**Kick-off memo: flexible KF40 vacuum bellows**

Our pump-station customers need a flexible vacuum bellows with a KF40 quick flange at each end. It joins a pump to a chamber, absorbs misalignment and heat growth, and softens pump vibration. We plan 3,000 a year.

**Fit**
- Free length is 250 ± 2 mm between sealing faces, to replace rigid spools on existing frames.
- It must pass through a 62 mm hole and weigh no more than 400 g.
- Ends follow ISO 2861 KF40: rim 55 mm across and 3 mm thick, back tapered at 15°, recess 41.2 mm, neck 44.5 mm at most.
- The customer's centring ring enters each recess with a collar 41 mm across and 2 mm long, and holds the faces 3.9 mm apart. The clamp is 17 mm wide.

**Duty**
- Ports are anchored. Movements apply one at a time: 20 mm shorter, 8 mm longer, or one 90° bend set at fitting.
- Load on a port along the axis must stay below 400 N.
- It must survive 20,000 pump-downs in the bent position.
- Inside pressure runs from atmosphere down to 1e-7 mbar, never above atmosphere.
- Helium leak rate: 2e-9 mbar·l/s at most.
- Flow: at least 20 l/s of air in high vacuum, when straight.
- Temperature: -10 to 130 °C, including bake-out. Surroundings are clean indoor air; users wipe the faces with alcohol.

**Cost and shop**
- Factory cost aim is €60, without clamps and centring rings.
- We are a vacuum-fittings maker. Our bellows machine makes no unguided bellows longer than four times its bore.

The designer's answer:

**What the pump station asks of the hose**

1. **Vacuum pull.** With folds between 39.5 and 53.95 mm, the mean diameter is 46.7 mm. Air pushes the ends together with π/4 × 46.7² × 0.1013 = 174 N. The anchored ports carry this. A free hose would shorten by 11 to 17 mm.

2. **Port load.** I estimate the spring rate at 10 to 16 N/mm, to be tested. A 20 mm push then takes 200 to 320 N. An 8 mm stretch under vacuum takes at most 8 × 16 + 174 = 302 N. The push governs.

3. **The bend.** The flexible length is 223 mm, so 90° means a radius of 223 / 1.571 = 142 mm. Vacuum flattens the middle of a bent hose and tightens its ends, to about 91 mm by estimate. This is the worst place for the folds.

**Choosing what flexes**

4. **Formed metal folds.** I compare three constructions:
   - A fluoroelastomer hose with a 4 mm wall has about 277 cm² of surface. At a helium permeability near 1e-7 cm²/s it passes 277 / 0.4 × 1e-7 = 7e-5 mbar·l/s, far over the limit.
   - Edge-welded diaphragms are more supple, but 40 folds need about 80 ring welds. That does not suit a €60 cost.
   - Folds formed from thin tube leave only its lengthwise seam and a few ring joints to weld. I choose these.

5. **Two bellows in line.** The hose is 223 / 39.5 = 5.6 bores long and the machine stops at four.
   - Guide rods would permit one length. Three 6 mm rods, 250 mm long, add 170 g and bring the hose to 520 g. Set 1 mm clear of the crests they need 68 mm of width. They also prevent the bend.
   - Two bellows with a 20 mm plain tube between them would make the remaining folds work 10% harder, which costs pump-down life.
   - Two like bellows, each 111.5 mm or 2.8 bores long, can meet at their half crests. The seam then makes one whole crest and no length is lost. I choose this and accept a weld on a working crest.

6. **No guide is needed.** Vacuum draws the hose straight. In a push, a column with clamped ends buckles at about π² × 46.7² / (2 × 223) = 48 mm, over twice the movement asked.

**Folds that neither close nor push too hard**

7. **Bore and crest.** The clear bore is 39.5 mm from end to end, with no liner. Flow is 12 × 3.95³ / 25 = 30 l/s by the long-tube rule. Deeper folds on a 32 mm bore would give 16 l/s and fail. The crest-to-bore ratio is 53.95 / 39.5 = 1.37, within the 1.4 I allow for forming.

8. **Forty folds.** Each bellows has 20, at a pitch of 5.575 mm. With crest and root sharing the pitch, the gap between crests is 5.575 / 2 - 0.25 = 2.54 mm. A 20 mm push uses 0.5 mm of it. At the tight ends of the bent hose the inner side closes by 27 / 91 × 5.575 = 1.65 mm, leaving about 0.9 mm, or about 0.5 mm if the spring rate is only 10 N/mm.

9. **A 0.25 mm wall.** Stiffness goes with the cube of thickness.
   - At 0.15 mm it falls to 0.22. The end radius under vacuum drops below 50 mm, and the folds would have to close by more than 3.0 mm in a 2.64 mm gap. They touch.
   - At 0.30 mm it rises 1.73 times, and the push could reach 550 N.

10. **316L for the bellows.** It is ductile enough to form, and its low carbon suits a thin welded wall. It stays bare, as plating or grease would be one more source of gas.

**A flange that takes a clamp in front and a thin weld behind**

11. **KF40 end.** The recess is 2.5 mm deep, so the 2 mm collar cannot bottom. The clamp reaches 17/2 - 3.9/2 = 6.55 mm behind the face. The neck stays straight to 8.4 mm, so the clamp clears the cone's fillet by about 1.8 mm.

12. **Cone and seat.** The crest is wider than the neck, so a cone at 50° to the axis rises from one to the other. Behind it a seat 54 mm across and 1.5 mm deep takes the half crest as a cuff, with 0.025 mm of play a side. The seat floor lies 13.5 mm from the sealing face and sets the length: 2 × 13.5 + 2 × 111.5 = 250 mm. Joining at a root instead would put the weld about 7 mm down, behind the first crest.

13. **Weld lip.** A solid flange would draw the heat away from a 0.25 mm wall. The lip round the seat is 0.75 mm thick, three times the wall, and melts with it as the filler.

14. **304 for the flange.** It is turned, not formed, so it does not need the bellows' grade. Both steels withstand clean indoor air and alcohol wipes.

**Making 3,000 hoses**

- **Flanges, 6,000 a year:** CNC turned from heavy-wall tube. The bore is half the volume of a solid blank, so tube serves the cost aim. All KF faces are cut in one chucking to run true; soft jaws then hold the rim while the lip and seat are cut. A 35° insert can follow the cone. The sealing face is turned to Ra 0.8 µm or finer with concentric marks.
- **Bellows, 6,000 a year:** strip is rolled, butt welded into tube and hydroformed in ring dies. Each end is cut at a crest and its edge turned in by 1 mm. One length and one set of dies serve both halves.
- **Welds:** three laser welds from outside, with argon inside and no wire. They fuse the turned-in edges right through, about 1.8 mm deep at the lips (0.75 + 0.025 + 1) and 1 mm in the middle, so no crevice faces the vacuum.
- **Bought parts:** none stay in the hose. The user supplies centring rings, O-rings and clamps.

**Building from one flange to the other**

1. Degrease both flanges and both bellows.
2. Set the first flange on the welding mandrel.
3. Put the first cuff in its seat, hold it down with a split copper ring in the first groove, purge, tack and weld.
4. Butt the second bellows to the first between split copper rings; purge, tack and weld.
5. Fit and weld the second flange like the first.
6. Inspect the welds, wash, dry and helium leak test.
7. Cap and bag.

**Check against the memo**

| Target | Verdict |
|---|---|
| 250 ± 2 mm long | 250 mm nominal; to be measured after welding |
| Through a 62 mm hole | Met: 55.5 mm over the weld lips |
| 400 g | Met: 350 g, from two 75 g flanges and about 200 g of folds |
| KF40 ends, ring and clamp | Met at both ends in nominal sizes; the neck is at its 44.5 mm limit, so its tolerance may only go down |
| 20 mm shorter, 8 mm longer | Rated 24 and 10 mm; to be tested |
| 90° bend | Rated 106°, a 120 mm radius; to be tested under vacuum |
| Port load below 400 N | 320 N at most by estimate; to be tested |
| Softens pump vibration | Not shown; the hose's natural frequencies must be worked out and kept off the pump's running speeds, then tested on a pump |
| 20,000 pump-downs, bent | To be tested |
| 1e-7 mbar, 1 bar outside | Designed for 1e-8 mbar; to be tested |
| Leak rate 2e-9 mbar·l/s | Every hose to be tested to 1.3e-9 |
| 20 l/s | 30 l/s by the long-tube rule; to be tested, as folds and end effects lower it |
| -10 to 130 °C | Hose rated -20 to 150 °C; to be tested. The user's O-rings must suit |
| €60 | Not costed; formed folds, tube stock and two like halves serve it, but parts, welding and leak testing must be priced before release |

**Trade-offs I accept**

- The 90° bend reaches about 790 MPa before pump-down, more at its ends under vacuum, and the 20 mm push about 430 MPa, all reckoned as elastic. Either leaves some set, so the bend is made once.
- Plain folds should last about 100,000 pump-downs at the full rated bend. The weld edges are notches and will last less, so the cycle test must include all three welds.
- The dies leave flatter crests and roots than the round ones these estimates assume. A first article is sectioned to check the wall.
- The hose has no stops. The ports must keep it within its travel, and it must not be twisted. Combined movements must share the ratings, adding up to one at most.
- It is not a pressure hose.

design.py (build123d, millimetres) builds the pieces and their assembly, and ends with product, the parts list, where each made piece names the folder of its shop programs. Its other words: bodies: what moves as one, the first standing still; joins: how the copies of a body hold; joints: a tree, each at 0 in the pose drawn; order: each copy with the way it comes from, and how far; show: about six seconds of the product at work; stands: false if it is held, hung or bolted down; mounted: what a wall, door or bench holds; flexes: a piece that bends as the hinge; part_of: the larger machine; yearly: how many are made in a year; spec: the ratings, loads, sizes and flows of such a product.

FILE: design.py
from math import degrees, radians, tan

from build123d import *


LENGTH = 250  # face to face
BORE_D = 39.5  # through the flanges and the roots of the folds

# KF40 flange, ISO 2861: the recess takes the centring ring, the tapered back takes the clamp
RIM_D, RIM_T, RIM_TAPER = 55, 3, 15
RECESS_D, RECESS_DEPTH = 41.2, 2.5
NECK_D = 44.5

# Behind the neck a cone rises to the weld lip, a thin collar round the seat of the bellows
FLANGE_L, CONE_ANGLE = 15, 50
LIP_D, LIP_L = 55.5, 1.7  # this lip is kept to 3 plies thick for the weld
SEAT_D, SEAT_DEPTH, SEAT_BREAK = 54, 1.5, 0.1  # the seat centres the cuff, holds it round and sets the length
NECK_FILLET, LIP_FILLET, EDGE_BREAK = 0.6, 0.4, 0.2
NECK_START = RIM_T + (RIM_D - NECK_D) / 2 * tan(radians(RIM_TAPER))
NECK_END = FLANGE_L - LIP_L - (LIP_D - NECK_D) / 2 / tan(radians(CONE_ANGLE))
SEAT_Z = FLANGE_L - SEAT_DEPTH

# Hose: 40 ring folds. The bellows machine makes 4 bores of unguided length at most and the hose is 5.6,
# so two like bellows are welded end to end, where their half crests make one whole crest
HOSE_L, HOSE_FOLDS = LENGTH - 2 * SEAT_Z, 40
BELLOWS_L, FOLDS = HOSE_L / 2, HOSE_FOLDS // 2
PLY = 0.25  # stiff enough that vacuum closes no fold of the bent hose
CUFF_PLAY = 0.05  # the half crest at the end is the cuff, which slips into the seat
CREST_D = SEAT_D - CUFF_PLAY

# Rated movement of the hose: it shortens, stretches or bends; used together, their shares add up to one at most
PUSH, PULL, BEND_RADIUS = 24, 10, 120
STROKE, BEND = [-PUSH / 2, PULL / 2], round(degrees(BELLOWS_L / BEND_RADIUS))  # of each bellows

AXIS_Z = LIP_D / 2  # it lies on its weld lips


def corners_at(section, *diameters):
    """The corners of a half section on these diameters, from the sealing face backward."""
    return section.vertices().filter_by(lambda v: round(2 * v.X, 3) in diameters).sort_by(Axis.Y)


def make_flange():
    """Sealing face on z = 0, weld lip on top."""
    with BuildPart() as flange:
        with BuildSketch(Plane.XZ) as section:
            Polygon((RECESS_D / 2, 0), (RIM_D / 2, 0), (RIM_D / 2, RIM_T),
                    (NECK_D / 2, NECK_START), (NECK_D / 2, NECK_END),
                    (LIP_D / 2, FLANGE_L - LIP_L), (LIP_D / 2, FLANGE_L),
                    (SEAT_D / 2, FLANGE_L), (SEAT_D / 2, SEAT_Z), (BORE_D / 2, SEAT_Z),
                    (BORE_D / 2, RECESS_DEPTH), (RECESS_D / 2, RECESS_DEPTH), align=None)
            fillet(corners_at(section, NECK_D), NECK_FILLET)
            fillet(corners_at(section, LIP_D), LIP_FILLET)
            chamfer(corners_at(section, RIM_D, BORE_D), EDGE_BREAK)
            chamfer(corners_at(section, RECESS_D)[0], EDGE_BREAK)  # lead-in for the centring ring
            chamfer(corners_at(section, SEAT_D)[-1], SEAT_BREAK)  # lead-in for the cuff
        revolve(axis=Axis.Z)
    return flange.part


def make_bellows():
    """The envelope of the folds, from roots to crests; the wall that is formed within it is PLY thick."""
    with BuildPart() as bellows:
        with BuildSketch():
            Circle(CREST_D / 2)
            Circle(BORE_D / 2, mode=Mode.SUBTRACT)
        extrude(amount=BELLOWS_L)
    return bellows.part


if __name__ == "__main__":
    flange, bellows = make_flange(), make_bellows()
    assembly = Compound(children=[
        Location((-LENGTH / 2, 0, AXIS_Z), (0, 90, 0)) * flange,  # Flange-1
        Location((-BELLOWS_L, 0, AXIS_Z), (0, 90, 0)) * bellows,  # Bellows-1
        Location((0, 0, AXIS_Z), (0, 90, 0)) * bellows,  # Bellows-2
        Location((LENGTH / 2, 0, AXIS_Z), (0, -90, 0)) * flange,  # Flange-2
    ])

COPIES = ["Flange-1", "Bellows-1", "Bellows-2", "Flange-2"]
FLEX = {"type": "turn-slide", "axis": [1, 0, 0], "about": [0, 0, 1], "holds_by": "load",
        "range": {"slide": STROKE, "turn": [-BEND, BEND]}}

product = {
    "name": "KF40 stainless vacuum bellows",
    "yearly": 3000,
    "pieces": {
        "Flange": {"folder": "flange", "material": "stainless steel 304", "finish": "stainless steel"},
        "Bellows": {"folder": "bellows", "material": "stainless steel 316L", "finish": "stainless steel"}},
    "bodies": {"fixed end": ["Flange-1"], "middle": ["Bellows-1", "Bellows-2"], "free end": ["Flange-2"]},
    # Three laser welds all round, from outside, argon inside, no wire. The beam is aimed along the turned-in edges
    # of the cuffs and fuses them right through (1.8 deep at the lips, 1 in the middle): no crevice on the vacuum side.
    # Every hose is then washed and helium leak tested, to 1.3e-9 mbar l/s
    "joins": [[a, b, "weld"] for a, b in zip(COPIES, COPIES[1:])],
    # The ranges are ratings that the ports keep: the hose has no stops. It springs back from small moves;
    # the full bend is made once, at fitting, and it or a full push leaves some set.
    # It curves all along, in any plane; here each bellows turns about its middle in one plane
    "joints": [
        {"name": "near", "on": "fixed end", "moves": "middle", "flexes": "Bellows-1", "at": [-BELLOWS_L / 2, 0, AXIS_Z], **FLEX},
        {"name": "far", "on": "middle", "moves": "free end", "flexes": "Bellows-2", "at": [BELLOWS_L / 2, 0, AXIS_Z], **FLEX}],
    "order": [{"put": COPIES[:1]}, *[{"put": [name], "from": [1, 0, 0], "travel": 30} for name in COPIES[1:]]],
    "show": [
        {"move": {"near.slide": STROKE[0], "far.slide": STROKE[0]}, "seconds": 0.8},
        {"move": {"near.slide": STROKE[1], "far.slide": STROKE[1]}, "seconds": 0.9},
        {"move": {"near.slide": 0, "far.slide": 0, "near.turn": 30, "far.turn": 30}, "seconds": 1.2},
        {"move": {"near.turn": -30, "far.turn": -30}, "seconds": 1.5},
        {"move": {"far.turn": 30}, "seconds": 1},
        {"move": {"near.turn": 0, "far.turn": 0}, "seconds": 0.8}],
    "stands": False,
    # In use both flanges are clamped to anchored ports, which carry the 174 N that vacuum pulls with;
    # here the second is left free to move
    "mounted": ["Flange-1"],
    "part_of": "vacuum line",
    "spec": {
        "size": [LENGTH, LIP_D, LIP_D],
        "grams": 350,
        "mates": [["Flange-1", "KF40 flange", [-LENGTH / 2, 0, AXIS_Z], [-1, 0, 0]],
                  ["Flange-2", "KF40 flange", [LENGTH / 2, 0, AXIS_Z], [1, 0, 0]]],
        "vacuum": COPIES,
        "wetted": COPIES,
        "mbar": 1e-8,
        "bake_c": 150,
        "range_c": [-20, 150],
        "loads": [{"in": name, "bar": -1} for name in COPIES],  # vacuum only, which draws it straight: it needs no guide
        "flows": [{"of": "air", "bar": -1, "bore": 37,
                   "in": [(FLANGE_L - LENGTH) / 2, 0, AXIS_Z], "out": [(LENGTH - FLANGE_L) / 2, 0, AXIS_Z]}]},
}
